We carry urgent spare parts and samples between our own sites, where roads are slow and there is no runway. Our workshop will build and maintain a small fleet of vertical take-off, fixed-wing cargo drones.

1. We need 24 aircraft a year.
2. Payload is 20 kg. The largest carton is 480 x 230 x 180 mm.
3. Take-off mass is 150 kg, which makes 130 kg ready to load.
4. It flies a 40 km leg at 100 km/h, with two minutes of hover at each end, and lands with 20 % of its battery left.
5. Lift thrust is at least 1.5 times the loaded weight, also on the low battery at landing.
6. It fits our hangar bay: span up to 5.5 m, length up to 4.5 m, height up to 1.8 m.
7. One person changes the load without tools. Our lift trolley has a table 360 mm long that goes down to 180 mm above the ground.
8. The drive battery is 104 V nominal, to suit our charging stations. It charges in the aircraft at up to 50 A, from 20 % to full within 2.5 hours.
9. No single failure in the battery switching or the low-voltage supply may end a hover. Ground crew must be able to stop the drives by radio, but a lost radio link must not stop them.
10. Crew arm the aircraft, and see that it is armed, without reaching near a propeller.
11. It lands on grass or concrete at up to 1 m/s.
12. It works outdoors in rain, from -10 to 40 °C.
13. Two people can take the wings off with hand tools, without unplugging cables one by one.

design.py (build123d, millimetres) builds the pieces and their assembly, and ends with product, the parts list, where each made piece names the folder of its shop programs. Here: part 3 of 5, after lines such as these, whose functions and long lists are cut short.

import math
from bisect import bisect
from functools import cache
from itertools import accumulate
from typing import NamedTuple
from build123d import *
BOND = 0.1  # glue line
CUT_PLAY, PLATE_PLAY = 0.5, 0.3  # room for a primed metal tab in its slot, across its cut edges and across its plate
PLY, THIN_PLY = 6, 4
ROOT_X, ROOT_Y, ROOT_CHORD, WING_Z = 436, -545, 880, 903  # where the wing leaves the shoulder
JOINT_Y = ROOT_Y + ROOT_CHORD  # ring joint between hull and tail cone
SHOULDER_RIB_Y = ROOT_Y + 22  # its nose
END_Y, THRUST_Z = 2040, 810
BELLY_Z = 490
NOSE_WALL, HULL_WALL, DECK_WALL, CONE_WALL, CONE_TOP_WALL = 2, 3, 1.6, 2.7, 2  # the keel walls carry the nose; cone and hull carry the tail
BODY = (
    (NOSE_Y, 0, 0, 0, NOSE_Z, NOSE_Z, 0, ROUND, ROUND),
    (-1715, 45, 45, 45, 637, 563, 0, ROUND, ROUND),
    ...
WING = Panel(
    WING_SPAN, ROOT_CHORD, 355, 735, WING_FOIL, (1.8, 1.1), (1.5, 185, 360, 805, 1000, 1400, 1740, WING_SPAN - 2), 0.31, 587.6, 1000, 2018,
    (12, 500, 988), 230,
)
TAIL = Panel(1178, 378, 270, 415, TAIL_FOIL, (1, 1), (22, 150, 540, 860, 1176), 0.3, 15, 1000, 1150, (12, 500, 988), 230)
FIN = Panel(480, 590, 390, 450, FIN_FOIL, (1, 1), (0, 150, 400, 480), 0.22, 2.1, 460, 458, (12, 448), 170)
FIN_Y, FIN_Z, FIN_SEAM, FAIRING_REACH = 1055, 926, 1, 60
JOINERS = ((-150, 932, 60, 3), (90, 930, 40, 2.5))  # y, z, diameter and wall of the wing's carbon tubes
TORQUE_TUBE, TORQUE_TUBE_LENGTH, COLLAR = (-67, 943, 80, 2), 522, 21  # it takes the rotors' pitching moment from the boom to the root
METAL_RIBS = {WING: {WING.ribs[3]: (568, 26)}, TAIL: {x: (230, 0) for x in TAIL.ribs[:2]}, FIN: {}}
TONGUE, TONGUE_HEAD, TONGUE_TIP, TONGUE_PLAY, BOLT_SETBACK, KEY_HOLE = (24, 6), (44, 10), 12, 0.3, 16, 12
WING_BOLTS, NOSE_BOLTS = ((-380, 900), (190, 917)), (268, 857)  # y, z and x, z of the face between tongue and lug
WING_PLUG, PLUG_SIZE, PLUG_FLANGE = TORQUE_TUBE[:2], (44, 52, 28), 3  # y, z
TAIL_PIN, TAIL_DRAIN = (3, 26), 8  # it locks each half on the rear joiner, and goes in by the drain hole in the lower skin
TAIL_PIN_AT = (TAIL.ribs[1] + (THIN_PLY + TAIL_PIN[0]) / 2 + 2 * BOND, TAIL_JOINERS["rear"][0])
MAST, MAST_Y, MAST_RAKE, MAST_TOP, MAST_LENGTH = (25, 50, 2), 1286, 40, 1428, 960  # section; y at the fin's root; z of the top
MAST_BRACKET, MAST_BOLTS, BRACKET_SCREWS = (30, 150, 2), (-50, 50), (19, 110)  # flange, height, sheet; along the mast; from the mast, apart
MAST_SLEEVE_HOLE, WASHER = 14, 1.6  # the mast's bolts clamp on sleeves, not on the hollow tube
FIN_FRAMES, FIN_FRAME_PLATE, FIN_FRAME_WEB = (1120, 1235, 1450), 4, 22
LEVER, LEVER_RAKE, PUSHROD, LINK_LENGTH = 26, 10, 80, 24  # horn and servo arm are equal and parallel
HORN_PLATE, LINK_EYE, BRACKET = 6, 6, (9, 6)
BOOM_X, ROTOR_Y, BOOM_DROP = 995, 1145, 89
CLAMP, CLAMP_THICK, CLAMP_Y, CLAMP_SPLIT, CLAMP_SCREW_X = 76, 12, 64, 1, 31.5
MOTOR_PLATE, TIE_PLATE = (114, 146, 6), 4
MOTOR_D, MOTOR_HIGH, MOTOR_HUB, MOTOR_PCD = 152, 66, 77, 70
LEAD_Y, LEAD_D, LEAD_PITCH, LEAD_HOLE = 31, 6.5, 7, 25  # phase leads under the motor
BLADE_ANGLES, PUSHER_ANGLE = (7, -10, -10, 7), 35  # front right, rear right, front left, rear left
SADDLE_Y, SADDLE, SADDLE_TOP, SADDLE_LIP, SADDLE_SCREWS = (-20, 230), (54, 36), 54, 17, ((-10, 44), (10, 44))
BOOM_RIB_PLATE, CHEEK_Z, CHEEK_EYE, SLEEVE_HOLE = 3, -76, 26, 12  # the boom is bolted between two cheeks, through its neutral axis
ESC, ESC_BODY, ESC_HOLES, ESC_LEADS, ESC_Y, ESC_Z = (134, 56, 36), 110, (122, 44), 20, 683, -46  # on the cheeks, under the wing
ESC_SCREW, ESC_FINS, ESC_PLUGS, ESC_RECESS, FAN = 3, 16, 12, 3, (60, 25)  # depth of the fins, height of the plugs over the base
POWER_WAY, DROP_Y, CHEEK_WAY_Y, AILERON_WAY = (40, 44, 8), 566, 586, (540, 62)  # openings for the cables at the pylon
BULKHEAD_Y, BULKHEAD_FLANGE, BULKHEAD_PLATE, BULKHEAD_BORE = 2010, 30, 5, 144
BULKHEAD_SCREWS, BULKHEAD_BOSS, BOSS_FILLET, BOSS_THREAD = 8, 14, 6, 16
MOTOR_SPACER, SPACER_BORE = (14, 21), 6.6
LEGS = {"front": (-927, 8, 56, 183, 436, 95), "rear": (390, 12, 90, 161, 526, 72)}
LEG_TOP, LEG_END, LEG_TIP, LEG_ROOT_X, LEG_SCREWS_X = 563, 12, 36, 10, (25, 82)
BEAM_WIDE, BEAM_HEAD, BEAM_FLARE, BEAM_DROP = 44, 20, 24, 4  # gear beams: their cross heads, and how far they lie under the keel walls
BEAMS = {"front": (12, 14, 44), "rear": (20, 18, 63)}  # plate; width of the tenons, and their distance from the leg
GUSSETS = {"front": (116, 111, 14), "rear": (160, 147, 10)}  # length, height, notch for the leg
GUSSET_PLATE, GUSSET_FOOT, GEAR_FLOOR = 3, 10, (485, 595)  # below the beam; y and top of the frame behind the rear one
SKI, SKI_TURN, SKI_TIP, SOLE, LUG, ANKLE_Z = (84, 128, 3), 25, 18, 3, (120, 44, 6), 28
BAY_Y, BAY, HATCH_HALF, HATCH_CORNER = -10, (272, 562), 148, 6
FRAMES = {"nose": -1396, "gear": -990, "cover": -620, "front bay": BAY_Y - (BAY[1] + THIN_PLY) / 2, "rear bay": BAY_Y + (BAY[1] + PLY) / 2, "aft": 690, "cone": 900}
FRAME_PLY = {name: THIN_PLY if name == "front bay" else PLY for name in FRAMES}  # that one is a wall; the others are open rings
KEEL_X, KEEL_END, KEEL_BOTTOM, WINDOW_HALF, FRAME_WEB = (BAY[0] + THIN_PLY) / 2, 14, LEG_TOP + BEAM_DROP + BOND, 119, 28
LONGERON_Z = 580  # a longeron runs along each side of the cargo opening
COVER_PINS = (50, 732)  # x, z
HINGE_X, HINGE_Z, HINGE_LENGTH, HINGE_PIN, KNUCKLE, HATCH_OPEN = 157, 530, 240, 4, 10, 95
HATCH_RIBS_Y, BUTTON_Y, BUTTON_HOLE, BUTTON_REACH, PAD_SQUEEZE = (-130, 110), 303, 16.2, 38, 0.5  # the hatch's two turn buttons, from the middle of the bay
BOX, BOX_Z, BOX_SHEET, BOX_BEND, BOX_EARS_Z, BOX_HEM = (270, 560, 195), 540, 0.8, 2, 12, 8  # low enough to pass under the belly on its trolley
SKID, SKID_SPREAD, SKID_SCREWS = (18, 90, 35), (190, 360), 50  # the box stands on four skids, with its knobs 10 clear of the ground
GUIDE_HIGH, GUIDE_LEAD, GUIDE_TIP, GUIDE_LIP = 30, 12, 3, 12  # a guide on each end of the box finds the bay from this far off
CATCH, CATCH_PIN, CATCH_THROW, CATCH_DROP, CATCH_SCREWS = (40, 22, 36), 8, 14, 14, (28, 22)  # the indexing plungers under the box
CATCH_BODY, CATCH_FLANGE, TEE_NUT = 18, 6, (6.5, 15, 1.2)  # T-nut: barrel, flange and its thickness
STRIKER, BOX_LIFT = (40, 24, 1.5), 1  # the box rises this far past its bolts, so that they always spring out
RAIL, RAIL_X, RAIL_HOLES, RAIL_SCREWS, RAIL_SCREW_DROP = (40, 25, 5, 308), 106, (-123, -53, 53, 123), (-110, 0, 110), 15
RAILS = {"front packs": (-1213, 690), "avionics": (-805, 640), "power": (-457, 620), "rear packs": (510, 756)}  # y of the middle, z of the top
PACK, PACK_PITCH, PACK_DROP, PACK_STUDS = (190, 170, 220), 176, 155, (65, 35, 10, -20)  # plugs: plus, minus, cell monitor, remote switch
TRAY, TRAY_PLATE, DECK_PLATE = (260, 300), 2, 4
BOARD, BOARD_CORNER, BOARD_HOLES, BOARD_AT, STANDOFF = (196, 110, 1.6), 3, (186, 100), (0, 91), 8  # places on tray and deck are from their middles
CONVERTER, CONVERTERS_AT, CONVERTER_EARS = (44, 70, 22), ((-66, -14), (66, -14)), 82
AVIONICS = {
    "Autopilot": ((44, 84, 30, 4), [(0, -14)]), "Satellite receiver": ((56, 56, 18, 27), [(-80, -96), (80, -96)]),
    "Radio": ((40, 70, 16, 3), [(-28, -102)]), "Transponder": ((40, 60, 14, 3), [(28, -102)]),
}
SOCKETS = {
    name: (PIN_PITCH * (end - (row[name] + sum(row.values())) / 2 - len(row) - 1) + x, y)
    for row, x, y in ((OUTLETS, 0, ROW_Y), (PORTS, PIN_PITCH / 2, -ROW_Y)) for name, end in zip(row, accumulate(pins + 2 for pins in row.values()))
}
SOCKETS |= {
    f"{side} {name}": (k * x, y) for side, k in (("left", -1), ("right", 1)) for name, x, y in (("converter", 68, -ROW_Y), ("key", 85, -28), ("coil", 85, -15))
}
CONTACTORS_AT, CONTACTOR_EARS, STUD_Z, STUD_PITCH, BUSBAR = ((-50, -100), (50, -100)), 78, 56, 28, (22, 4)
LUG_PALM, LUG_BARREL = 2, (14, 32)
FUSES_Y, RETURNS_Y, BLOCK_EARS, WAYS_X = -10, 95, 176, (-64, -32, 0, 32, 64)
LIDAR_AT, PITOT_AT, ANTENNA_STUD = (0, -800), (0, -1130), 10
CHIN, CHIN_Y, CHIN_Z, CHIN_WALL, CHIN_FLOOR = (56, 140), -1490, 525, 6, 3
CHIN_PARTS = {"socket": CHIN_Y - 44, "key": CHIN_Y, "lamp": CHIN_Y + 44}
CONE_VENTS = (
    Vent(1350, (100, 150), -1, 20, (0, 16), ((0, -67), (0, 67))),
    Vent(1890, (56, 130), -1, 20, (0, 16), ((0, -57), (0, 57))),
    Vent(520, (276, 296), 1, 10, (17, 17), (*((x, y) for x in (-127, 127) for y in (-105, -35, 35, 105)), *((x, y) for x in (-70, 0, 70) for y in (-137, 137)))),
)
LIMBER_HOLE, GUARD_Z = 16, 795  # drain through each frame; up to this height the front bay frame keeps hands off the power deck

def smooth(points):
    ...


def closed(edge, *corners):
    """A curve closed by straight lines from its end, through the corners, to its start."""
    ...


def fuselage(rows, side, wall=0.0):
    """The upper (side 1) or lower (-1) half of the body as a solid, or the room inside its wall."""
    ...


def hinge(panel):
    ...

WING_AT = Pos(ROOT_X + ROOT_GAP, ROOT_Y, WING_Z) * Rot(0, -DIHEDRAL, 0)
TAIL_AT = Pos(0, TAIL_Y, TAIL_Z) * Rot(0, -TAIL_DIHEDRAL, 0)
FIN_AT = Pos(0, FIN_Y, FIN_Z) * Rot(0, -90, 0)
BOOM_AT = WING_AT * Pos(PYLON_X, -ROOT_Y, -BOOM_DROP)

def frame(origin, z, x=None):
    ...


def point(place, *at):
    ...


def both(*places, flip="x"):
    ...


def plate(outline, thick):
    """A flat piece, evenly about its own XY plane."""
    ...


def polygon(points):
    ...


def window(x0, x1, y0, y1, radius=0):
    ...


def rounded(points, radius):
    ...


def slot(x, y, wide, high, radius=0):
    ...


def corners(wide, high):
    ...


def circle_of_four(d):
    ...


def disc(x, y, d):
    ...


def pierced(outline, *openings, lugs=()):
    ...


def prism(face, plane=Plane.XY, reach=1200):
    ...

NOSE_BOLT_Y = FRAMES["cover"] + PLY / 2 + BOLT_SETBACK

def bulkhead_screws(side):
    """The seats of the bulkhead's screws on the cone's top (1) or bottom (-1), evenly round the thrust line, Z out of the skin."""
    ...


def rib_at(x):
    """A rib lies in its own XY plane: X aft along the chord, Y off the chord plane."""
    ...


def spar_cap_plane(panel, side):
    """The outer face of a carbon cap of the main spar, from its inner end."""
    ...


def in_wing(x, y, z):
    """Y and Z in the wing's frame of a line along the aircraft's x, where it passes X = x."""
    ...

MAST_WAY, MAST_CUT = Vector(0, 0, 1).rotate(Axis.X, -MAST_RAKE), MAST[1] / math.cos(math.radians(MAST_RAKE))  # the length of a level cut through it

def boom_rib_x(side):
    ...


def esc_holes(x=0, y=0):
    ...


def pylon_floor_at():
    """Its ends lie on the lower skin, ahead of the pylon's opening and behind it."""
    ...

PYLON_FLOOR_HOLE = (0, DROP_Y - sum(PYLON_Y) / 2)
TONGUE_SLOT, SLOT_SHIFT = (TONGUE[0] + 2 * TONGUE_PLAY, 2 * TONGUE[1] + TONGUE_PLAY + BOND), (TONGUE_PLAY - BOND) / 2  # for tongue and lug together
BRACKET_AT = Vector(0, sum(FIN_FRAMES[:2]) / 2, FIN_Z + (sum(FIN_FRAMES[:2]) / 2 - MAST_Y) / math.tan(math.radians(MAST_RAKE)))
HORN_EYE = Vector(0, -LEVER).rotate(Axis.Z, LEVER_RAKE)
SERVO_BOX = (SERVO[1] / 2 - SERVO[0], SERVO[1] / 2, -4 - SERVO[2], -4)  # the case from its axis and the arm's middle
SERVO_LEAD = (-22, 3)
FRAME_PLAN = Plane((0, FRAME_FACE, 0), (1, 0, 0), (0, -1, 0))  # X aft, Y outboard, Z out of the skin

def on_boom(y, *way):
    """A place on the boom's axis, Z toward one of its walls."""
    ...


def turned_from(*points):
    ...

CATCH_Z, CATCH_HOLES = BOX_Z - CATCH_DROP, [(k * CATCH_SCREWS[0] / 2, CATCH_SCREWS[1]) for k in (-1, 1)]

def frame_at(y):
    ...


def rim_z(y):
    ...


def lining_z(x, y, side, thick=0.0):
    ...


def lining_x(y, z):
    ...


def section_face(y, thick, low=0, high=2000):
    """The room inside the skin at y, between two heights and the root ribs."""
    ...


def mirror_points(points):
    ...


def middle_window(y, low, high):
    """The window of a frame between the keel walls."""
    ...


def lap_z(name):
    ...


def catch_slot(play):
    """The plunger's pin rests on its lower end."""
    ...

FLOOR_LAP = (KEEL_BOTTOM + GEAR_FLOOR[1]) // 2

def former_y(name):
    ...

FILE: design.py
def make_cover_former(name):
    """A former of the nose cover. It lies against the frame of that name."""
    y = former_y(name)
    low = math.ceil(rim_z(y + PLY)) + 2
    if name == "nose":
        x, z = COVER_PINS
        return plate(pierced(section_face(y, PLY, low), *(disc(k * x, z, 6.1) for k in (-1, 1)), slot(0, z + 18, 2 * x - 36, 56, 12)), PLY)
    x, z = NOSE_BOLTS[0] - TONGUE[1] / 2, NOSE_BOLTS[1]
    ears = [rounded([(k * a, b) for a, b in ((x - 14, z - 24), (x + 14, z - 24), (x + 14, low + 12), (x - 44, low + 12))[::k]], 5) for k in (-1, 1)]
    light = [rounded([(k * a, b) for a, b in ((12, low + 18), (236, low + 18), (190, low + 64), (12, low + 86))[::k]], 8) for k in (-1, 1)]
    return plate(pierced(section_face(y, PLY, low), *(slot(k * x, z, *(v + 2 * BOND for v in TONGUE[::-1])) for k in (-1, 1)), *light, lugs=ears), PLY)


def keel_top(y):
    return math.floor(rim_z(y) - 4 if y <= FRAMES["cover"] + KEEL_END else lining_z(KEEL_X + THIN_PLY, y, 1) - 9)


def make_keel_wall():
    """X is the aircraft's y. It ties frames, gear beams, rails and joiner tubes together."""
    front, rear = FRAMES["nose"] - KEEL_END, FRAMES["aft"] + KEEL_END
    top = [(y, keel_top(y)) for y in (rear, CONE_VENTS[2].y, JOINT_Y + 25, FRAMES["rear bay"], JOINERS[1][0], JOINERS[0][0], -400, FRAMES["cover"] + KEEL_END, front)]
    outline = polygon([(front, 596), (front + 120, KEEL_BOTTOM), (rear - 170, KEEL_BOTTOM), (rear, 612), *top])
    laps = [slot(y, lap_z(name) + BOND - 150, FRAME_PLY[name] + 2 * BOND, 300) for name, y in FRAMES.items() if name != "cone"]
    beams = [*tenon_slots("front"), *tenon_slots("rear"), slot(GEAR_FLOOR[0], FLOOR_LAP + BOND - 50, PLY + 2 * BOND, 100)]
    holes = [disc(y, z, d + 2 * BOND) for y, z, d, _ in JOINERS] + [disc(y + dy, z - RAIL_SCREW_DROP, 5.5) for y, z in RAILS.values() for dy in RAIL_SCREWS]
    light = [
        window(*box, 14) for box in (
            (-1320, -1030, 598, 642), (-585, -330, 650, 850), (-260, -25, 605, 865), (5, 240, 605, 865), (510, 650, 630, 708), (310, 650, 782, 850),
        )
    ]
    light.append(rounded(((-955, 668), (-655, 668), (-655, 836), (-955, 760)), 14))
    return plate(pierced(outline, *laps, *beams, *holes, *light), THIN_PLY)


def make_bay_longeron():
    """It ties a keel wall's lower edge to the hull between the bay's frames, so that neither buckles. It drains at both ends."""
    inside, length = KEEL_X + THIN_PLY / 2 + BOND, BAY[1] - 2 * BOND
    ys = [BAY_Y + length * (k / 16 - 0.5) for k in range(17)]
    hull_edge = smooth([(lining_x(y, LONGERON_Z - THIN_PLY / 2), y) for y in ys])
    ends = [(inside, ys[-1]), (inside, ys[0])]
    return plate(pierced(Face(closed(hull_edge, *ends)), *(disc(*end, LIMBER_HOLE) for end in ends)), THIN_PLY)


def make_shoulder_rib():
    """It closes the shoulder against the wing, and is whole from the front bay frame to the main joiner. X is the aircraft's y."""
    ys = [SHOULDER_RIB_Y + (ROOT_CHORD - 62) * (k / 24) ** 1.5 for k in range(25)]
    curves = [smooth([(y, side * min(side * lining_z(x, y, side) for x in (ROOT_X - PLY, ROOT_X))) for y in ys]) for side in (-1, 1)]
    outline = Face(Wire(curves + [Edge.make_line(curves[0] @ k, curves[1] @ k) for k in (0, 1)]))
    holes = [disc(y, z, d + 2 * BOND) for y, z, d, _ in JOINERS] + [slot(y, z + SLOT_SHIFT, *TONGUE_SLOT) for y, z in WING_BOLTS]
    light = [window(-490, -415, 890, 945, 10), window(-25, 50, 908, 962, 10)]
    return plate(pierced(outline, *holes, slot(*WING_PLUG, *(v + 2 * BOND for v in PLUG_SIZE[:2])), *light), PLY)


PUSHER_ESC_Z = 770
LEAD_DROP = ESC[1] / 2 + 18  # from a controller's middle down to where its motor's leads run level


def make_fin_frame(k):
    """A frame of plate in the tail cone. The mast passes through the first two, and the third carries the pusher's controller."""
    y = FIN_FRAMES[k]
    low, high = lining_z(0, y, -1), lining_z(0, y, 1)
    if k < 2:
        rake, inner = math.radians(MAST_RAKE), MAST[0] / 2 + MAST_BRACKET[0] + 4
        ends = [round(lining_z(inner + 24, y, side) - side * FIN_FRAME_WEB) for side in (-1, 1)]
        outer = [(round(lining_x(y, z) - 1.3 * FIN_FRAME_WEB), z) for z in (round(ends[0] + (ends[1] - ends[0]) * share) for share in (0.25, 0.55, 0.85))]
        flank = [(inner, ends[0]), (inner + 24, ends[0]), *outer, (inner + 24, ends[1]), (inner, ends[1])]
        tall = MAST[1] / math.sin(rake) + FIN_FRAME_PLATE / math.tan(rake) + 1
        openings = [
            *(rounded([(i * x, z) for x, z in flank[::i]], 8) for i in (-1, 1)), slot(0, FIN_Z + (y - MAST_Y) / math.tan(rake), MAST[0] + 2 * BOND, tall),
            slot(0, BRACKET_AT.Z + (36, -60)[k], MAST[0], (70, 120)[k], 10),
            *(disc(x, BRACKET_AT.Z + z, 5.5) for x, z in corners(MAST[0] + 2 * BRACKET_SCREWS[0], BRACKET_SCREWS[1])),
        ]
    else:
        openings = [
            middle_window(y, PUSHER_ESC_Z + 38, round(high - FIN_FRAME_WEB)), slot(0, PUSHER_ESC_Z, ESC_BODY - 20, ESC[1] - 22, 8),
            disc(ESC_LEADS, PUSHER_ESC_Z - LEAD_DROP, LEAD_HOLE), slot(-28, low + 40, 44, 28, 12), *(disc(*at, ESC_SCREW) for at in esc_holes(0, PUSHER_ESC_Z)),
        ]
    return plate(pierced(section_face(y, FIN_FRAME_PLATE), *openings, disc(0, lining_z(0, y, -1, FIN_FRAME_PLATE), LIMBER_HOLE)), FIN_FRAME_PLATE)


BULKHEAD_AT = Pos(0, 0, THRUST_Z) * frame_at(BULKHEAD_Y)


def bulkhead_outline():
    return section_face(BULKHEAD_Y, BULKHEAD_FLANGE).moved(Pos(0, -THRUST_Z))


def bulkhead_pocket():
    with BuildSketch() as sketch:
        Circle(BULKHEAD_BORE / 2)
        with PolarLocations(BULKHEAD_BORE / 2, BULKHEAD_SCREWS, 180 / BULKHEAD_SCREWS):
            Circle(BULKHEAD_BOSS / 2, mode=Mode.SUBTRACT)
        fillet([v for v in sketch.vertices() if abs(v.Y) > 1], BOSS_FILLET)
    return sketch.face()


def bulkhead_vents():
    """Three for the cooling air, and one for the motor's leads."""
    return [slot(k * 48, 0, 22, 36, 9) for k in (-1, 1)] + [slot(0, 41, 24, 40, 9), disc(0, -LEAD_Y, LEAD_HOLE)]


def make_bulkhead():
    """About the thrust line, open toward Z."""
    with BuildPart() as part:
        add(plate(pierced(bulkhead_outline(), *(disc(*at, SPACER_BORE) for at in circle_of_four(MOTOR_PCD)), *bulkhead_vents()), BULKHEAD_FLANGE))
        extrude(Plane.XY.offset(BULKHEAD_PLATE - BULKHEAD_FLANGE / 2) * bulkhead_pocket(), BULKHEAD_FLANGE, dir=(0, 0, 1), mode=Mode.SUBTRACT)
        with Locations(*(BULKHEAD_AT.inverse() * seat for side in (1, -1) for seat in bulkhead_screws(side))):
            Hole(2.5, BOSS_THREAD)
    return part.part


# ---- Legs and feet. A leg is the right one: X across, Z up from the floor.
class Leg(NamedTuple):
    slope: float  # the upper bend; the lower one is what is left of 90
    radius: float  # inside
    runs: tuple  # root, slant and ankle, between the bends
    line: tuple  # ends of those runs on the centre line


def leg_of(which):
    _, thick, _, upper_x, lower_x, lower_z = LEGS[which]
    start, upper, lower, end = Vector(LEG_ROOT_X, LEG_TOP - thick / 2), Vector(upper_x, LEG_TOP - thick / 2), Vector(lower_x, lower_z), Vector(lower_x, LEG_END)
    slant, radius = (lower - upper).normalized(), 8.5 * thick
    slope = math.degrees(math.atan2(-slant.Y, slant.X))
    a, b = ((radius + thick / 2) * math.tan(math.radians(angle / 2)) for angle in (slope, 90 - slope))
    line = start, upper - (a, 0), upper + slant * a, lower - slant * b, lower - (0, b), end
    return Leg(slope, radius, tuple((q - p).length for p, q in zip(line[::2], line[1::2])), line)


def make_leg(which):
    """A leaf of 7075 that tapers between its two bends."""
    (_, thick, wide, *_), leg = LEGS[which], leg_of(which)
    p = [Vector(v.X, 0, v.Y) for v in leg.line]
    ways = [Vector(1, 0, 0).rotate(Axis.Y, angle) for angle in (0, leg.slope, 90)]
    across = lambda at, along, width: Plane(at, (0, 1, 0), along) * slot(0, 0, width, thick)
    centre = lambda at, along: at + along.rotate(Axis.Y, 90) * (leg.radius + thick / 2)
    with BuildPart() as part:
        extrude(across(p[0], ways[0], wide), leg.runs[0], dir=ways[0])
        revolve(across(p[1], ways[0], wide), Axis(centre(p[1], ways[0]), (0, 1, 0)), leg.slope)
        loft([across(p[2], ways[1], wide), across(p[3], ways[1], LEG_TIP)])
        revolve(across(p[3], ways[1], LEG_TIP), Axis(centre(p[3], ways[1]), (0, 1, 0)), 90 - leg.slope)
        extrude(across(p[4], ways[2], LEG_TIP), leg.runs[2], dir=ways[2])
        for x in LEG_SCREWS_X:
            extrude(Plane.XY.offset(LEG_TOP) * disc(x, 0, 8), thick, dir=(0, 0, -1), mode=Mode.SUBTRACT)
        extrude(Plane.YZ.offset(p[5].X) * disc(0, ANKLE_Z, 8.2), thick, both=True, mode=Mode.SUBTRACT)
    return part.part


def tenon_slots(which):
    thick, tenon, apart = BEAMS[which]
    return [slot(LEGS[which][0] + k * apart, LEG_TOP + thick / 2, tenon + CUT_PLAY, thick + PLATE_PLAY) for k in (-1, 1)]


def make_gear_beam(which):
    """It carries the legs' moment across. Two tenons at each end, far apart, hold it against the feet's drag."""
    (thick, tenon, apart), inside, end = BEAMS[which], BAY[0] / 2 - BOND, KEEL_X + THIN_PLY / 2 + GUSSET_PLATE + 1
    reach, head, half = apart + tenon / 2, inside - BEAM_HEAD, BEAM_WIDE / 2
    quarter = [(head - BEAM_FLARE, half), (head, half + BEAM_FLARE), (head, reach), (end, reach), (end, reach - tenon), (inside, reach - tenon)]
    outline = polygon([(i * x, k * y) for i, k in ((1, 1), (1, -1), (-1, -1), (-1, 1)) for x, y in quarter[:: i * k]][::-1])
    return plate(pierced(outline, *(disc(k * x, 0, 8.5) for x in LEG_SCREWS_X for k in (-1, 1))), thick)


def make_gear_gusset(which):
    """Bonded to the outside of a keel wall, it spreads the tenons' load over it. X is the aircraft's y."""
    (long, high, notch), (y, _, wide, *_), foot = GUSSETS[which], LEGS[which], LEG_TOP - GUSSET_FOOT
    outline = rounded([(y + x, foot + z) for x, z in mirror_points([(long / 2, 0), (long / 2, high / 3), (long / 4, high)])], 5)
    return plate(pierced(outline, *tenon_slots(which), slot(y, foot, wide + 4, 2 * notch, 3), disc(y, foot + 0.55 * high, 50)), GUSSET_PLATE)


SKI_BEND = 6


def make_ski():
    wide, long, thick = SKI
    with BuildPart() as part:
        Box(wide, long / 2, thick, align=(Align.CENTER, Align.MIN, Align.MIN))
        end, bend = Plane.XZ.offset(-long / 2) * window(-wide / 2, wide / 2, 0, thick), Axis((0, long / 2, thick + SKI_BEND), (1, 0, 0))
        revolve(end, bend, SKI_TURN)
        extrude(end.rotate(bend, SKI_TURN), SKI_TIP, dir=Vector(0, 1, 0).rotate(Axis.X, SKI_TURN))
        mirror(about=Plane.XZ)
    return part.part


def make_foot_lug():
    long, high, thick = LUG
    return plate(pierced(rounded(mirror_points([(long / 2, 0), (long / 2, 8), (16, high)]), 2), disc(0, ANKLE_Z - SOLE - SKI[2], 8.2)), thick)


def make_sole():
    return plate(slot(0, 0, SKI[0] - 4, SKI[1] - 4, 6), SOLE)


# ---- Hatch and cargo box
def make_hatch_rib(k):
    """It stiffens the hatch, and its horn stops against the left keel wall."""
    y = HATCH_RIBS_Y[k]
    top, stop = BOX_Z - 6, KEEL_BOTTOM - 0.02
    with BuildSketch() as sketch:
        add(section_face(y, PLY, high=stop))
        add(
            polygon([
                (-KEEL_X - 4, stop), (-KEEL_X - 4, BELLY_Z), (KEEL_X - 18, BELLY_Z), (KEEL_X - 18, top), (4 - KEEL_X, top), (1.5 - KEEL_X, top + 4),
                (1.5 - KEEL_X, stop),
            ]),
            mode=Mode.INTERSECT,
        )
    return plate(sketch.face(), PLY)


HINGE_AT = frame((HINGE_X, BAY_Y, HINGE_Z), (0, -1, 0), (1, 0, 0))  # X across, Y up, Z along the pin


def knuckles(moving):
    """Five knuckles along the pin: the second and fourth are the hatch's."""
    pitch = HINGE_LENGTH / 5
    return [(k * pitch, pitch - 0.8 * moving) for k in ((-1, 1) if moving else (-2, 0, 2))]


def make_hinge_leaf(moving):
    """A leaf that lies on the outside of hatch or belly. The hatch's arms stop on the fixed leaf's heel."""
    r, edge = KNUCKLE / 2, HATCH_HALF - HINGE_X
    if moving:
        strap, arm = polygon(((edge - 1.5, -r), (edge - 1.5, 30), (-33, 30), (-33, -26), (-29, -26), (-13, -r))), window(edge - 2, 0, -r, r)
    else:
        heel = [Vector(x, -r - 0.02).rotate(Axis.Z, HATCH_OPEN) for x in (8, -8)]
        strap, arm = polygon((
            *heel, (r + 5, heel[1].Y), (r + 4, 20), (r + 8, 42), (r + 8, 60), (edge + 1, 60), (edge + 1, heel[0].Y + 2), (heel[0].X, heel[0].Y + 2),
        )), window(-3, r + 2, 0, r + 8)
    with BuildPart() as part:
        extrude(strap, HINGE_LENGTH / 2, both=True)
        for z, long in knuckles(moving):
            extrude(Plane.XY.offset(z) * pierced(disc(0, 0, KNUCKLE), lugs=[arm]), long / 2, both=True)
        add(HINGE_AT.inverse() * fuselage(BODY, -1, -1.5 * BOND), mode=Mode.SUBTRACT)
        add(prism(disc(0, 0, HINGE_PIN + (0.3 if moving else 0.1))), mode=Mode.SUBTRACT)
    return part.part


def make_hatch_pin():
    with BuildPart() as part:
        Cylinder(HINGE_PIN / 2, HINGE_LENGTH)
        chamfer(part.edges().filter_by(GeomType.CIRCLE), 0.1 * HINGE_PIN)
    return part.part


def sector(start, end, inner, outer):
    sides = [Edge.make_line(*(Vector(r, 0).rotate(Axis.Z, angle) for r in (inner, outer))) for angle in (start, end)]
    return Face(Wire([Edge.make_circle(r, Plane.XY, start, end) for r in (outer, inner)] + sides))


def make_button_barrel():
    """From the belly's outer face inward. The button's tab runs in a quarter-turn recess."""
    with BuildPart() as part:
        add(turned_from((4.05, -3), (10, -3), (11, -2), (11, 0), (8, 0), (8, 15), (4.05, 15)))
        extrude(Plane.XY.offset(15) * sector(180, 300, 4, 7), 2, dir=(0, 0, -1), mode=Mode.SUBTRACT)
    return part.part


BUTTON_PAD = (0, BUTTON_REACH - 7)


def make_button_pad():
    with BuildPart() as part:
        Cone(4.2, 5, 3, align=(Align.CENTER, Align.CENTER, Align.MAX))
    return part.part


def make_turn_button():
    """Its nose points along Y, and presses a rubber pad under the hatch."""
    with BuildPart() as part:
        add(turned_from((0, -6), (4, -6), (4, 15.1), (6.5, 15.1), (6.5, 17), (0, 17)))
        extrude(Plane.XY.offset(-3.1) * window(-8, 8, -12, BUTTON_REACH, 5), 4, dir=(0, 0, -1))
        extrude(Plane.XY.offset(-7) * slot(0, 4, 4, 28, 1.5), 9, dir=(0, 0, -1))
        extrude(Plane.XY.offset(-3.1) * disc(*BUTTON_PAD, 12), 0.1 + PAD_SQUEEZE)
        extrude(Plane.XY.offset(15.1) * sector(180.1, 209.9, 3, 6.5), 1.8, dir=(0, 0, -1))
    return part.part


def make_catch_case():
    """From the box's end, Z inward along the pin, Y up to the box's floor. It holds the spring."""
    wide, high, long = CATCH
    with BuildPart() as part:
        flange = slot(0, CATCH_DROP - CATCH_FLANGE / 2, wide, CATCH_FLANGE)
        extrude(pierced(slot(0, CATCH_DROP - high / 2, CATCH_BODY, high, 2), disc(0, 0, CATCH_PIN + 0.1), lugs=[flange]), long)
        extrude(Plane.XY.offset(6) * disc(0, 0, CATCH_PIN + 4), 4 + CATCH_THROW + 0.04, mode=Mode.SUBTRACT)
        with Locations(*(frame((x, CATCH_DROP, z), (0, 1, 0)) for x, z in CATCH_HOLES)):
            Hole(2.75, CATCH_FLANGE)
    return part.part


def make_catch_bolt():
    """Pin and knob. Pulled and turned, it stays back; turned again, it springs out."""
    r, tip, knob = CATCH_PIN / 2, 0.5 - CATCH_THROW, CATCH[2] + 0.5
    with BuildPart() as part:
        add(turned_from(
            (0, tip), (r - 1.5, tip), (r, tip + 2.5), (r, 6.02), (r + 1.8, 6.02), (r + 1.8, 10.02), (r, 10.02), (r, knob), (7, knob), (7, knob + 10),
            (11, knob + 13), (11, knob + 18), (9, knob + 20), (0, knob + 20),
        ))
    return part.part


def box_section(inset, high, bend):
    face = window(inset - BOX[0] / 2, BOX[0] / 2 - inset, inset, high)
    return face.fillet_2d(bend, face.vertices().group_by(Axis.Y)[0])


BOX_EARS = (BOX_EARS_Z, KEEL_BOTTOM - BOX_Z - BOX_LIFT - 0.02)
BOX_NOTCH = (2 * PLY + 0.4, BOX_EARS[1] - BOX_EARS[0] + 0.4)
SKID_HOLES = [(x, y + k * SKID_SCREWS / 2) for x, y in corners(*SKID_SPREAD) for k in (-1, 1)]
HEM_BEND, HEM_LENGTH = BOX_SHEET, BOX[1] - 2 * PLY - 1
HEM_Z = BOX[2] - HEM_BEND - BOX_SHEET


def floor_holes(d=5.5):
    """For the screws of plungers and skids."""
    return [disc(x, k * (BOX[1] / 2 - y), d) for x, y in CATCH_HOLES for k in (-1, 1)] + [disc(*at, d) for at in SKID_HOLES]


def make_cargo_box():
    """Floor and sides in one sheet, hemmed at the rim, and notched for the ears of its ends."""
    with BuildPart() as part:
        extrude(Plane.XZ * pierced(box_section(0, HEM_Z, BOX_BEND + BOX_SHEET), box_section(BOX_SHEET, HEM_Z, BOX_BEND)), BOX[1] / 2, both=True)
        for k in (-1, 1):
            rim = Plane.XY.offset(HEM_Z) * slot(k * (BOX[0] - BOX_SHEET) / 2, 0, BOX_SHEET, HEM_LENGTH)
            fold = Axis((k * (BOX[0] / 2 - BOX_SHEET - HEM_BEND), 0, HEM_Z), (0, -k, 0))
            revolve(rim, fold, 180)
            extrude(rim.rotate(fold, 180), BOX_HEM, dir=(0, 0, -1))
        add([prism(slot(k * BOX[1] / 2, sum(BOX_EARS) / 2, *BOX_NOTCH), Plane.YZ) for k in (-1, 1)], mode=Mode.SUBTRACT)
        add([prism(hole) for hole in floor_holes()], mode=Mode.SUBTRACT)
    return part.part


def make_box_skid():
    """From the underside of the box's floor. Its screws' heads lie deep inside it."""
    wide, long, high = SKID
    side = polygon(mirror_points([(long / 2 - 8, -high), (long / 2, 8 - high), (long / 2, 0)]))
    with BuildPart() as part:
        extrude(Plane.YZ * pierced(side, slot(0, -high / 2, SKID_SCREWS - 20, high - 10, 5)), wide / 2, both=True)
        with Locations(*(frame((0, k * SKID_SCREWS / 2, -high), (0, 0, -1)) for k in (-1, 1))):
            CounterBoreHole(2.75, 5.5, high - CATCH_FLANGE)
    return part.part


def make_box_guide():
    """From the outer edge of a box end's top, Y inward. It slopes in on three sides, and its lip is bonded to the end's inner face."""
    half, deep = BOX[0] / 2, GUIDE_LEAD + GUIDE_TIP
    with BuildPart() as part:
        loft([window(-half, half, 0, PLY + GUIDE_TIP), Plane.XY.offset(GUIDE_HIGH) * window(GUIDE_LEAD - half, half - GUIDE_LEAD, GUIDE_LEAD, deep)])
        extrude(window(4 - half, half - 4, PLY + BOND, PLY + GUIDE_TIP), GUIDE_LIP, dir=(0, 0, -1))
    return part.part


def make_box_floor():
    """It carries the cargo across to the box's sides."""
    return plate(pierced(slot(0, 0, BOX[0] - 2 * (BOX_SHEET + BOX_BEND), BOX[1] - 2 * (PLY + BOND)), *floor_holes(TEE_NUT[0])), THIN_PLY)


def make_striker():
    """Bonded to the back of a bay frame, it bears the plunger's pin."""
    return plate(pierced(slot(0, 0, *STRIKER[:2], 3), catch_slot(0)), STRIKER[2])


def make_box_end():
    """Its ears stop under the keel walls."""
    return plate(
        pierced(box_section(BOX_SHEET + BOND, BOX[2], BOX_BEND), slot(0, BOX[2] - 42, 100, 30, 14), lugs=[window(-KEEL_X - 4, KEEL_X + 4, *BOX_EARS, 1)]),
        PLY,
    )


# ---- Rails, trays and what stands on them
def make_rail():
    """Its corner lies along Y; one leg points along X, one down."""
    wide, high, wall, length = RAIL
    with BuildPart() as part:
        extrude(Plane.XZ * polygon(((0, 0), (0, -high), (wall, -high), (wall, -wall), (wide, -wall), (wide, 0))), length / 2, both=True)
        add(
            [prism(disc(BAY[0] / 2 - RAIL_X, y, 5)) for y in RAIL_HOLES] + [prism(disc(y, -RAIL_SCREW_DROP, 5), Plane.YZ) for y in RAIL_SCREWS],
            mode=Mode.SUBTRACT,
        )
    return part.part


TRAY_SCREWS = corners(2 * RAIL_X, 2 * RAIL_HOLES[-1])
PACK_SCREWS = corners(2 * RAIL_X, RAIL_HOLES[-1] - RAIL_HOLES[-2])
BOARD_POSTS = [*corners(*BOARD_HOLES), (0, 0)]  # the middle one keeps the board from giving under its plugs
BOARD_SCREWS = [(BOARD_AT[0] + x, BOARD_AT[1] + y) for x, y in BOARD_POSTS]
CONVERTER_SCREWS = [(x, y + k * CONVERTER_EARS / 2) for x, y in CONVERTERS_AT for k in (-1, 1)]
DECK_SCREWS = [
    (x, y + k * CONTACTOR_EARS / 2) for x, y in CONTACTORS_AT for k in (-1, 1)
] + [(k * BLOCK_EARS / 2, y) for y in (FUSES_Y, RETURNS_Y) for k in (-1, 1)]
BUS_STUDS = [(x, y + STUD_PITCH / 2) for x, y in CONTACTORS_AT] + [(0, FUSES_Y - 16)]


def make_avionics_tray():
    holes = [disc(*at, 5.5) for at in TRAY_SCREWS] + [disc(*at, 4.2) for at in BOARD_SCREWS] + [disc(*at, 4.5) for at in CONVERTER_SCREWS]
    windows = [slot(BOARD_AT[0] + k * 46, BOARD_AT[1], 68, 80, 10) for k in (-1, 1)]
    return plate(pierced(slot(0, 0, *TRAY, 8), *holes, *windows), TRAY_PLATE)


def make_power_deck():
    return plate(pierced(slot(0, 0, *TRAY, 8), *(disc(*at, 5.5) for at in TRAY_SCREWS + DECK_SCREWS), slot(0, 50, 120, 30, 10)), DECK_PLATE)


def make_busbar():
    (x0, y), (x1, _), (_, y1), half = *BUS_STUDS, BUSBAR[0] / 2
    outline = rounded(
        (
            (x0 - half, y - half), (x1 + half, y - half), (x1 + half, y + half), (half, y + half), (half, y1 + half), (-half, y1 + half),
            (-half, y + half), (x0 - half, y + half),
        ),
        4,
    )
    return plate(pierced(outline, *(disc(*at, 8.5) for at in BUS_STUDS)), BUSBAR[1])


def make_supply_board():
    with BuildPart() as part:
        extrude(pierced(slot(0, 0, *BOARD[:2], BOARD_CORNER), *(disc(*at, 3.2) for at in BOARD_POSTS)), BOARD[2])
    return part.part


def stud(x, y, z, d=8, long=16):
    return Solid.make_cylinder(d / 2, long, Plane((x, y, z)))


def make_battery_pack():
    """From the face of its lugs."""
    with BuildPart() as part:
        extrude(Plane.XY.offset(-PACK_DROP) * slot(0, 0, *PACK[:2], 8), PACK[2])
        chamfer(part.edges().group_by(Axis.Z)[0] + part.edges().group_by(Axis.Z)[-1], 3)
        extrude(pierced(slot(0, 0, 2 * RAIL_X + 18, 116, 6), *(disc(*at, 5.5) for at in PACK_SCREWS)), 5)
        add([stud(x, 0, PACK[2] - PACK_DROP, 14) for x in PACK_STUDS])
    return part.part


def make_contactor():
    with BuildPart() as part:
        extrude(pierced(slot(0, 0, 20, CONTACTOR_EARS + 16, 9), *(disc(0, k * CONTACTOR_EARS / 2, 5.5) for k in (-1, 1))), 5)
        extrude(disc(0, 0, 60), STUD_Z - 4)
        add([stud(0, k * STUD_PITCH / 2, 0, d, long) for k in (-1, 1) for d, long in ((16, STUD_Z), (8, STUD_Z + 16))])
    return part.part


def make_cable_lug():
    """Its barrel points along X."""
    with BuildPart() as part:
        extrude(pierced(disc(0, 0, 16), disc(0, 0, 8.4), lugs=[window(0, 18, -6, 6)]), LUG_PALM)
        extrude(Plane.YZ.offset(LUG_BARREL[0]) * disc(0, 6, 12), LUG_BARREL[1] - LUG_BARREL[0])
    return part.part


def terminal_block(depth, high, studs):
    with BuildPart() as part:
        extrude(pierced(slot(0, 0, BLOCK_EARS + 16, 20, 5), *(disc(k * BLOCK_EARS / 2, 0, 5.5) for k in (-1, 1))), 5)
        extrude(slot(0, 0, BLOCK_EARS - 16, depth, 4), high)
        add(studs)
    return part.part


def make_fuse_block():
    return terminal_block(56, 30, [stud(0, -16, 0, 16, STUD_Z), stud(0, -16, STUD_Z), *(stud(x, 16, 30, 10) for x in WAYS_X)])


def make_return_block():
    return terminal_block(44, 14, [stud(x, y, 14, 10) for x in WAYS_X for y in (-12, 12)])


def make_stud_boot():
    """It grips a block's stud, and the end of the cable on it. Its bore is 5 % under the stud."""
    with BuildPart() as part:
        add(turned_from((4.75, 0), (7, 0), (7, 17), (6, 22), (4.5, 22), (4.5, 18), (4.75, 17)))
    return part.part


def make_terminal_cap():
    """It grips a terminal's nut, 4 % under its flats. A thin lead may leave by its top."""
    with BuildPart() as part:
        add(turned_from((6, 0), (9, 0), (9, 13), (7, 15), (2.6, 15), (2.6, 13), (6, 13)))
        extrude(hexagon(12.5), 7, mode=Mode.SUBTRACT)
    return part.part

def make_converter():
    with BuildPart() as part:
        extrude(pierced(slot(0, 0, 20, CONVERTER_EARS + 12, 4), *(disc(0, k * CONVERTER_EARS / 2, 4.5) for k in (-1, 1))), 3)
        extrude(slot(0, 0, *CONVERTER[:2], 2), CONVERTER[2])
    return part.part


def make_case(long, wide, high, corner):
    """A piece of avionics in its case."""
    with BuildPart() as part:
        extrude(slot(0, 0, long, wide, corner), high)
        chamfer(part.edges().group_by(Axis.Z)[-1], 2)
    return part.part


def make_wing_plug():
    """One half of the blind-mating connector, from the mating face back to its flange behind the rib."""
    with BuildPart() as part:
        extrude(slot(0, 0, *PLUG_SIZE[:2], 3), PLUG_SIZE[2])
        extrude(Plane.XY.offset(PLY) * slot(0, 0, *(v + 2 * PLUG_FLANGE for v in PLUG_SIZE[:2]), 4), 2.5)
    return part.part


def make_altimeter():
    """From the belly's inner face."""
    with BuildPart() as part:
        add(turned_from((0, -HULL_WALL), (15, -HULL_WALL), (15, 0), (22, 0), (22, 30), (0, 30)))
    return part.part


def make_arming_switch():
    with BuildPart() as part:
        add(turned_from((0, -17), (9, -17), (10, -16), (10, 0), (14, 0), (14, 30), (0, 30)))
        extrude(Plane.XY.offset(-17) * slot(0, 0, 3, 16, 1), 14, dir=(0, 0, -1))
    return part.part


def make_charge_socket():
    """Under its sprung cap, the contacts are touch-proof."""
    with BuildPart() as part:
        add(turned_from((0, -24), (9, -24), (10, -23), (10, -18.5), (9, -18.5), (9, -17), (10, -16), (10, 0), (14, 0), (14, 30), (0, 30)))
    return part.part


def make_armed_lamp():
    with BuildPart() as part:
        add(turned_from((0, -48), (4, -47), (8, -42), (8, -17), (9, -17), (10, -16), (10, 0), (14, 0), (14, 30), (0, 30)))
    return part.part


def make_antenna(long):
    """From the belly's outer face; its stud is the coaxial socket."""
    with BuildPart() as part:
        add(turned_from((0, -long), (2.5, 1 - long), (5, -8), (16, -2), (16, 0), (ANTENNA_STUD / 2, 0), (ANTENNA_STUD / 2, 14), (0, 14)))
    return part.part


def make_pitot_probe():
    """From the belly's outer face: its mast, and the tube that points ahead."""
    with BuildPart() as part:
        add(turned_from((0, -48), (5, -48), (5, -3), (16, -1.5), (16, 0), (5, 0), (5, 14), (0, 14)))
        extrude(Plane.XZ * disc(0, -43, 8), 110)
        extrude(Plane.XZ.offset(110) * disc(0, -43, 2.5), -30, mode=Mode.SUBTRACT)
    return part.part


# ---- Standard parts
def hexagon(across_flats):
    return polygon([Vector(across_flats / math.sqrt(3), 0).rotate(Axis.Z, 60 * k) for k in range(6)])


SOCKET = {3: (5.5, 2.5), 4: (7, 3), 5: (8.5, 4), 6: (10, 5), 8: (13, 6)}  # head and key
BUTTON_HEAD = {3: (5.7, 1.65, 2), 4: (7.6, 2.2, 2.5), 5: (9.5, 2.75, 3), 6: (10.5, 3.3, 4), 8: (14, 4.4, 5)}


def screw(d, long, head, key):
    with BuildPart() as part:
        add(turned_from((0, -long), (0.38 * d, -long), (d / 2, 0.12 * d - long), *head, (0, head[-1][1])))
        extrude(Plane.XY.offset(head[-1][1]) * hexagon(key), 0.45 * d, dir=(0, 0, -1), mode=Mode.SUBTRACT)
    return part.part


def make_cap_screw(d, long):
    r = SOCKET[d][0] / 2
    return screw(d, long, ((d / 2, 0), (r, 0), (r, 0.9 * d), (r - 0.08 * d, d)), SOCKET[d][1])


def make_button_screw(d, long):
    across, high, key = BUTTON_HEAD[d]
    return screw(d, long, ((d / 2, 0), (across / 2, 0), (across / 2, 0.15 * high), (0.45 * across, 0.4 * high), (0.38 * d + 0.1, high)), key)


def make_countersunk_screw(d, long):
    return screw(d, long, ((d / 2, -0.62 * d), (1.12 * d, 0)), BUTTON_HEAD[d][2])


def make_tapping_screw():
    with BuildPart() as part:
        add(turned_from((0, -9.5), (0.3, -9.5), (1.45, -7.2), (1.45, 0), (2.75, 0), (2.75, 1.4), (1.8, 2.4), (0, 2.4)))
        extrude(Plane.XY.offset(2.4) * pierced(slot(0, 0, 3, 0.6), lugs=[slot(0, 0, 0.6, 3)]), 1.4, dir=(0, 0, -1), mode=Mode.SUBTRACT)
    return part.part


def make_nut(d, across_flats, high, collar=0.0):
    with BuildPart() as part:
        extrude(hexagon(across_flats), high)
        if collar:
            add(turned_from((0, high), (0.47 * across_flats, high), (0.4 * across_flats, high + collar), (0, high + collar)))
        add(prism(disc(0, 0, d)), mode=Mode.SUBTRACT)
    return part.part


def make_ring(bore, outside, high):
    with BuildPart() as part:
        extrude(pierced(disc(0, 0, outside), disc(0, 0, bore)), high)
    return part.part


def make_pin(d, long):
    with BuildPart() as part:
        Cylinder(d / 2, long, align=(Align.CENTER, Align.CENTER, Align.MIN))
        chamfer(part.edges().filter_by(GeomType.CIRCLE), 0.1 * d)
    return part.part


def make_spring_pin(d, long):
    """Slotted, to ISO 8752, as squeezed into its hole."""
    with BuildPart() as part:
        add(make_pin(d, long))
        add(prism(pierced(disc(0, 0, 0.6 * d), lugs=[window(0, d, -0.1, 0.1)])), mode=Mode.SUBTRACT)
    return part.part


def make_tee_nut():
    """M5, from the face of the plywood that its flange lies on."""
    barrel, flange, thick = TEE_NUT
    with BuildPart() as part:
        add(turned_from((2.5, -THIN_PLY), (barrel / 2, -THIN_PLY), (barrel / 2, 0), (flange / 2, 0), (flange / 2, thick), (2.5, thick)))
    return part.part


def make_threaded_rod(d, long):
    with BuildPart() as part:
        Cylinder(d / 2, long, align=(Align.CENTER, Align.CENTER, Align.MAX))
    return part.part


# ---- Where the copies stand. Lists run right, then left; front, then rear.
UP, DOWN, AHEAD, AFT, RIGHT, LEFT = (0, 0, 1), (0, 0, -1), (0, -1, 0), (0, 1, 0), (1, 0, 0), (-1, 0, 0)
TURNED_OVER = Rot(180, 0, 0)


def placed(piece, places):
    return [place * piece for place in places]


def at_each(places, points, z=0.0, turn=Rot()):
    return [place * Pos(x, y, z) * turn for place in places for x, y in points]


def either_side(bolts, grip):
    """The places of the two washers on each bolt, under its head and under its nut."""
    return [bolt * Pos(0, 0, z) for bolt in bolts for z in (grip / 2, -grip / 2 - WASHER)]


SURFACES = ("right aileron", "left aileron", "right elevator", "left elevator", "rudder")
PANELS = (WING, WING, TAIL, TAIL, FIN)


def on_panels(places, flip="z"):
    """For places given in each panel's own frame: those in both wings, both halves of the tailplane, and the fin."""
    return [*both(*(WING_AT * p for p in places(WING)), flip=flip), *both(*(TAIL_AT * p for p in places(TAIL)), flip=flip), *(FIN_AT * p for p in places(FIN))]


def hinge_at(panel):
    return Location(hinge(panel).plane)


def flap_at(panel):
    return hinge_at(panel) * Rot(0, 0, -hinge(panel).pitch)


def servo_at(panel):
    return hinge_at(panel) * Pos(hinge(panel).servo)


def pushrod_at(panel):
    """From the servo arm's ball, X toward the horn's."""
    h = hinge(panel)
    return servo_at(panel) * Pos(
        HORN_EYE.rotate(Axis.Z, -h.pitch) + Vector(0, 0, (HORN_PLATE + LINK_EYE) / 2)
    ) * Rot(0, 0, math.degrees(math.atan2(-h.servo.Y, -h.servo.X)))


def link_ends(panel):
    return [pushrod_at(panel), pushrod_at(panel) * Pos(PUSHROD, 0, 0) * Rot(0, 0, 180)]


HINGES = on_panels(lambda p: [hinge_at(p)], "y")
FLAPS = on_panels(lambda p: [flap_at(p)], "y")
SERVOS = on_panels(lambda p: [servo_at(p)])
LINKS = on_panels(link_ends)
COVERS = lambda panel: servo_at(panel) * Location(FRAME_PLAN)
SPAR_CAPS = lambda panel: on_panels(lambda p: [Location(spar_cap_plane(p, side)) for side in (-1, 1) if p is panel], "y")
WING_ROOT_AT = frame((ROOT_X + BOND + PLY / 2, ROOT_Y, WING_Z), (1, 0, 0), (0, 1, 0))
BOOM_RIBS = {side: WING_AT * rib_at(boom_rib_x(side)) for side in (-1, 1)}
BOOMS = both(BOOM_AT)
PUSHER_ESC = frame_at(FIN_FRAMES[2]) * Pos(0, PUSHER_ESC_Z, FIN_FRAME_PLATE / 2)
CHEEK_X = SADDLE[0] / 2 + BOOM_RIB_PLATE
ON_CHEEK = {side: frame((side * CHEEK_X, ESC_Y + ROOT_Y, ESC_Z + BOOM_DROP), (side, 0, 0), (0, side, 0)) for side in (-1, 1)}  # from the boom
CONTROLLERS = [*(boom * place for boom in BOOMS for place in ON_CHEEK.values()), PUSHER_ESC]
PYLON_FLOORS = both(WING_AT * pylon_floor_at())
ACROSS_BOOM = frame((0, 0, 0), (0, -1, 0), (1, 0, 0))
SADDLES = both(*(BOOM_AT * Pos(0, y, 0) for y in SADDLE_Y))
MOUNTS = both(BOOM_AT * Pos(0, -ROTOR_Y, 0), BOOM_AT * Pos(0, ROTOR_Y, 0) * Rot(0, 0, 180))
PUSHER_AT = frame((0, BULKHEAD_Y + BULKHEAD_FLANGE / 2 + MOTOR_SPACER[1], THRUST_Z), AFT, RIGHT)
MOTORS = [*(mount * Pos(0, 0, CLAMP / 2 + MOTOR_PLATE[2]) for mount in MOUNTS), PUSHER_AT]
# Grommets for the motors' leads: behind the pusher's controller, and before the five motors
LEAD_GROMMETS = [PUSHER_ESC * Pos(ESC_LEADS, -LEAD_DROP, -FIN_FRAME_PLATE) * TURNED_OVER]
LEAD_GROMMETS += [motor * Pos(0, LEAD_Y, -depth) * TURNED_OVER for motor, depth in zip(MOTORS, [MOTOR_PLATE[2]] * 4 + [MOTOR_SPACER[1] + BULKHEAD_PLATE])]
# Grommets for the supply: at the torque tube's end, in both cheeks, and under the pylon floor
POWER_GROMMETS = both(
    BOOM_RIBS[-1] * Pos(*in_wing(boom_rib_x(-1), *WING_PLUG), BOOM_RIB_PLATE / 2),
    *(BOOM_RIBS[side] * Pos(CHEEK_WAY_Y, ESC_Z, side * BOOM_RIB_PLATE / 2) * Rot(90 - 90 * side, 0, 0) for side in (-1, 1)),
    PYLON_FLOORS[0] * Pos(*PYLON_FLOOR_HOLE, -THIN_PLY / 2) * TURNED_OVER,
)
RIB_GROMMETS = on_panels(lambda p: [rib_at(x) * Pos(*at, THIN_PLY / 2) for x, at in METAL_RIBS[p].items()], "x")
RIB_GROMMETS += both(BOOM_RIBS[1] * Pos(*AILERON_WAY, BOOM_RIB_PLATE / 2))
COLLAR_X = boom_rib_x(-1) - (BOOM_RIB_PLATE + COLLAR) / 2 - BOND
INSIDE_ROOT = frame((ROOT_X + PLY + 2 * BOND, *TORQUE_TUBE[:2]), RIGHT, AFT)
COLLARS = both(INSIDE_ROOT * Pos(0, 0, COLLAR / 2), WING_AT * rib_at(COLLAR_X) * Pos(*in_wing(COLLAR_X, *TORQUE_TUBE[:2])), flip="z")
BOOM_BOLTS = both(*(BOOM_AT * on_boom(y, *RIGHT) for y in SADDLE_Y))
SADDLE_BOLTS = both(*(at * frame((0, y, z), RIGHT) for at in SADDLES[:2] for y, z in SADDLE_SCREWS))
MAST_SIDES = [frame(BRACKET_AT + (k * MAST[0] / 2, 0, 0), (k, 0, 0), (0, k, 0)) for k in (1, -1)]
MAST_BOLT_PLACES, MAST_GRIP = [frame(BRACKET_AT + MAST_WAY * s, RIGHT) for s in MAST_BOLTS], MAST[0] + 2 * MAST_BRACKET[2]
BRACKET_SEATS = [
    frame((x, y + k * FIN_FRAME_PLATE / 2, BRACKET_AT.Z + z), (0, k, 0))
    for y, k in zip(FIN_FRAMES, (-1, 1)) for x, z in corners(MAST[0] + 2 * BRACKET_SCREWS[0], BRACKET_SCREWS[1])
]
BULKHEAD_SEATS = bulkhead_screws(1) + bulkhead_screws(-1)
TAIL_PINS = both(TAIL_AT * Pos(*TAIL_PIN_AT, -TAIL_PIN[1] / 2))
BELLS = [motor * Rot(0, 0, angle) for motor, angle in zip(MOTORS, (*BLADE_ANGLES, 90 - PUSHER_ANGLE))]
HUBS = [bell * Pos(0, 0, MOTOR_HUB) for bell in BELLS]
ROTORS = ("front right rotor", "rear right rotor", "front left rotor", "rear left rotor", "pusher")
FEET = both(*(Pos(x + (thick + LUG[2]) / 2, y, 0) for y, thick, _, _, x, _ in LEGS.values()), flip="y")
GUSSET_PLACES = both(rib_at(KEEL_X + (THIN_PLY + GUSSET_PLATE) / 2 + BOND), flip="z")
ANKLES = [foot * frame((-LUG[2] / 2 - leg[1], 0, ANKLE_Z), LEFT) for foot, leg in zip(FEET, [*LEGS.values()] * 2)]
SHELVES = {name: Pos(0, y, z) for name, (y, z) in RAILS.items()}
RAIL_PLACES = [shelf * Rot(0, 0, turn) * Pos(-BAY[0] / 2, 0, 0) for turn in (180, 0) for shelf in SHELVES.values()]
RAIL_WASHERS = [rail * frame((-THIN_PLY, y, -RAIL_SCREW_DROP), LEFT) for rail in RAIL_PLACES for y in RAIL_SCREWS]
PACKS = [SHELVES[name] * Rot(0, 0, turn) * Pos(0, -PACK_PITCH / 2, 0) for name in ("front packs", "rear packs") for turn in (0, 180)]
ON_TRAY, ON_DECK = SHELVES["avionics"] * Pos(0, 0, TRAY_PLATE), SHELVES["power"] * Pos(0, 0, DECK_PLATE)
INLETS = [ON_DECK * Pos(x, y - STUD_PITCH / 2, STUD_Z) for x, y in CONTACTORS_AT[::-1]]
CABLE_LUGS = [inlet * Pos(0, 0, z) * Rot(0, 0, turn) for inlet, out in zip(INLETS, (0, 180)) for z, turn in ((0, -90), (LUG_PALM, out))]
TERMINALS = at_each([ON_DECK], BUS_STUDS, STUD_Z + BUSBAR[1]) + at_each(INLETS, [(0, 0)], 2 * LUG_PALM)
BLOCK_STUDS = [ON_DECK * Pos(x, y, z) for y, z in ((FUSES_Y + 16, 30), (RETURNS_Y - 12, 14), (RETURNS_Y + 12, 14)) for x in WAYS_X]
BOARD_PLACE = SHELVES["avionics"] * Pos(*BOARD_AT, STANDOFF)
BUTTONS = [Pos(0, BAY_Y, BELLY_Z) * Rot(0, 0, turn) * Pos(0, -BUTTON_Y, 0) for turn in (0, 180)]
CATCHES = [Pos(0, BAY_Y, CATCH_Z) * Rot(0, 0, turn) * frame((0, -BOX[1] / 2, 0), AFT, LEFT) for turn in (0, 180)]
STRIKERS = [catch * Pos(0, 0, (BOX[1] - BAY[1] - STRIKER[2]) / 2 - FRAME_PLY[name] - BOND) for catch, name in zip(CATCHES, ("front bay", "rear bay"))]
CATCH_SEATS = [catch * frame((x, CATCH_DROP, z), AFT) for catch in CATCHES for x, z in CATCH_HOLES]  # under the box's floor
UNDER_BOX = Pos(0, BAY_Y, BOX_Z)
FLOOR_SEATS = CATCH_SEATS + at_each([UNDER_BOX], SKID_HOLES)
GUIDES = [UNDER_BOX * Rot(0, 0, turn) * Pos(0, -BOX[1] / 2, BOX[2] + BOND) for turn in (0, 180)]
# Z toward the bolt's head, X toward wing or cover: four at the wing roots, then two at the nose cover
TONGUES = both(*(frame((ROOT_X - PLY - BOLT_SETBACK, y, z), DOWN, RIGHT) for y, z in WING_BOLTS), flip="y")
TONGUES += both(frame((NOSE_BOLTS[0], NOSE_BOLT_Y, NOSE_BOLTS[1]), RIGHT, AHEAD), flip="y")
IN_CHIN = {name: Pos(0, y, CHIN_Z) for name, y in CHIN_PARTS.items()}
INSIDE_BELLY = BELLY_Z + NOSE_WALL


# ---- Harness
def cable(d, colour, *corners):
    """Straight runs, joined by bends of a little over three diameters' radius."""
    points = [Vector(c) for c in corners]
    ways = [(b - a).normalized() for a, b in zip(points, points[1:])]
    way_points = [(points[0], ways[0])]
    for corner, before, after in zip(points[1:], ways, ways[1:]):
        back = 3.2 * d * math.tan(math.radians(before.get_angle(after) / 2))
        way_points += [(corner - before * back, before), (corner + after * back, after)]
    way_points.append((points[-1], ways[-1]))
    kept = [way_points[0]] + [q for p, q in zip(way_points, way_points[1:]) if (q[0] - p[0]).length > 1]
    return {"d": d, "finish": f"{colour} rubber", "through": [["airframe", [round(v, 1) for v in p], [round(v, 3) for v in w]] for p, w in kept]}


def both_sides(d, colour, *corners):
    return [cable(d, colour, *((k * p.X, p.Y, p.Z) for p in map(Vector, corners))) for k in (1, -1)]


def at_z(p, z):
    return Vector(p.X, p.Y, z)


def arch(d, start, end, z):
    """Up from one socket and down into another."""
    return cable(d, "black", start, at_z(start, z), at_z(end, z), end)


def socket(name):
    return point(BOARD_PLACE, *SOCKETS[name], BOARD[2])


def chin_top(name, x=0, y=0):
    return point(IN_CHIN[name], x, y, 30)


def case_top(name, k=0, x=0, y=0):
    size, places = AVIONICS[name]
    return point(ON_TRAY, places[k][0] + x, places[k][1] + y, size[2])


def servo_lead(panel, place, back=0):
    return point(place * servo_at(panel), *SERVO_LEAD, SERVO_BOX[2] - back)


FUSE_TOP, RETURN_TOP = 46, 30
ESC_INPUTS = ((-12, "red"), (12, "black"))


def pack_cables():
    """One front and one rear pack feed each contactor."""
    plus, minus = ([point(pack, x, 0, PACK[2] - PACK_DROP + 16) for pack in PACKS[::2]] for x in PACK_STUDS[:2])
    other = ([point(pack, x, 0, PACK[2] - PACK_DROP + 16) for pack in PACKS[1::2]] for x in PACK_STUDS[:2])
    found = []
    for k, (plus, minus), lugs in zip((1, -1), ((plus, minus), other), (CABLE_LUGS[:2], CABLE_LUGS[2:])):
        ends, bends = ([point(lug, LUG_BARREL[1] + more, 0, 6) for lug in lugs] for more in (0, 30))
        low, high = plus[0].Z + 32, plus[1].Z + 31
        found.append(cable(9, "red", plus[0], at_z(plus[0], low), at_z(bends[0], low), bends[0], ends[0]))
        found.append(cable(9, "red", plus[1], at_z(plus[1], high), (plus[1].X, -400, high), (bends[1].X, -480, high), at_z(bends[1], high), bends[1], ends[1]))
        for start, z, y in ((minus[0], low, -12), (minus[1], high, 12)):
            end = point(ON_DECK, k * WAYS_X[3], RETURNS_Y + y, RETURN_TOP)
            found.append(cable(9, "black", start, at_z(start, z), at_z(end, z), end))
    return found


def in_torque_tube(x, y, z):
    return Vector(x, TORQUE_TUBE[0] + y, TORQUE_TUBE[1] + z)


SOCKET_BACK, PLUG_BACK = ROOT_X - PLUG_SIZE[2], ROOT_X + BOND + PLUG_SIZE[2]


def to_lift_controller(side, y, z, x, drop, level):
    """From the wing plug at y and z off its axis, down between the cheeks at x and drop off their middle, and out to the controller's front end."""
    end, on_boom_at = point(ON_CHEEK[side], -side * ESC_BODY / 2, level, ESC_PLUGS), lambda *p: point(BOOM_AT, *p)
    turn, fall = in_torque_tube(BOOM_X + x, y, z), DROP_Y + ROOT_Y + drop
    return [
        in_torque_tube(PLUG_BACK, y, z), turn, on_boom_at(x, fall, turn.Z - WING_Z + BOOM_DROP - 10), on_boom_at(x, fall, end.Z),
        on_boom_at(end.X, CHEEK_WAY_Y + ROOT_Y + 8, end.Z), on_boom_at(*end),
    ]


def drive_cables():
    """From the fuses and the return block to the five controllers."""
    found = []
    studs = [
        (WAYS_X[4], FUSES_Y + 16, FUSE_TOP, 74), (WAYS_X[4], RETURNS_Y + 12, RETURN_TOP, 74), (WAYS_X[3], FUSES_Y + 16, FUSE_TOP, 88),
        (WAYS_X[4], RETURNS_Y - 12, RETURN_TOP, 74),
    ]
    pins = [(side, z, colour) for side in (-1, 1) for z, colour in ESC_INPUTS]
    for (x, y, z, rise), lane, (side, pin_z, colour) in zip(studs, (206, 170, 194, 182), pins):
        start, pin = point(ON_DECK, x, y, z), in_torque_tube(SOCKET_BACK, -7 * side, pin_z)
        level = start.Z - z + rise
        found += both_sides(8, colour, start, at_z(start, level), (lane, start.Y, level), (lane, start.Y, 835), (lane, pin.Y, 835), (lane, pin.Y, pin.Z), pin)
        found += both_sides(8, colour, *to_lift_controller(side, -7 * side, pin_z, 7 * side, pin_z / 2, pin_z / 2))
    for k, (z, colour), start in zip((-6, 6), ESC_INPUTS, (point(ON_DECK, 0, FUSES_Y + 16, FUSE_TOP), point(ON_DECK, 0, RETURNS_Y + 12, RETURN_TOP))):
        end = point(PUSHER_ESC, -ESC_BODY / 2, z, ESC_PLUGS)
        found.append(cable(
            8, colour, start, at_z(start, 882), (k, 8 * k - 282, 882), (k, 620, 882), (k, 740, 850), (end.X - 20, 1060, end.Z),
            (end.X - 20, FIN_FRAMES[1] + 40, end.Z), end + (-34, -48, 0), end + (-34, 0, 0), end,
        ))
    return found


def to_lift_motor(side, start, x, level, motor):
    """Down from the controller, in at the boom's side, under its sleeve, and up to the motor. In the boom's frame."""
    under = [(x, SADDLE_Y[side > 0] + side * v, z) for v, z in ((-40, level), (-10, -13), (15, -13))]
    top = CLAMP / 2 + MOTOR_PLATE[2]
    return [start, at_z(start, level), (x, start.Y, level), *under, (motor.X, side * 700, motor.Z), motor, at_z(motor, top)]


def to_pusher(start, end):
    below = at_z(start, PUSHER_ESC_Z - LEAD_DROP)
    return [start, below, below + (0, 70, 0), end - (0, 90, 0), end]


def phase_leads():
    found = []
    for k, colour in zip((-1, 0, 1), ("red", "yellow", "black")):
        plug = (ESC_LEADS + k * LEAD_PITCH, ESC_RECESS - ESC[1] / 2, ESC_PLUGS)
        for side, place in ON_CHEEK.items():
            motor = Vector(0, side * (ROTOR_Y - LEAD_Y) + k * LEAD_PITCH, -side * k * LEAD_PITCH - 3)
            in_boom = to_lift_motor(side, point(place, *plug), side * (k - 1) * LEAD_PITCH, -3, motor)
            found += [cable(LEAD_D, colour, *(point(boom, *p) for p in in_boom)) for boom in BOOMS]
        found.append(cable(LEAD_D, colour, *to_pusher(point(PUSHER_ESC, *plug), point(PUSHER_AT, k * LEAD_PITCH, LEAD_Y, 0))))
    return found
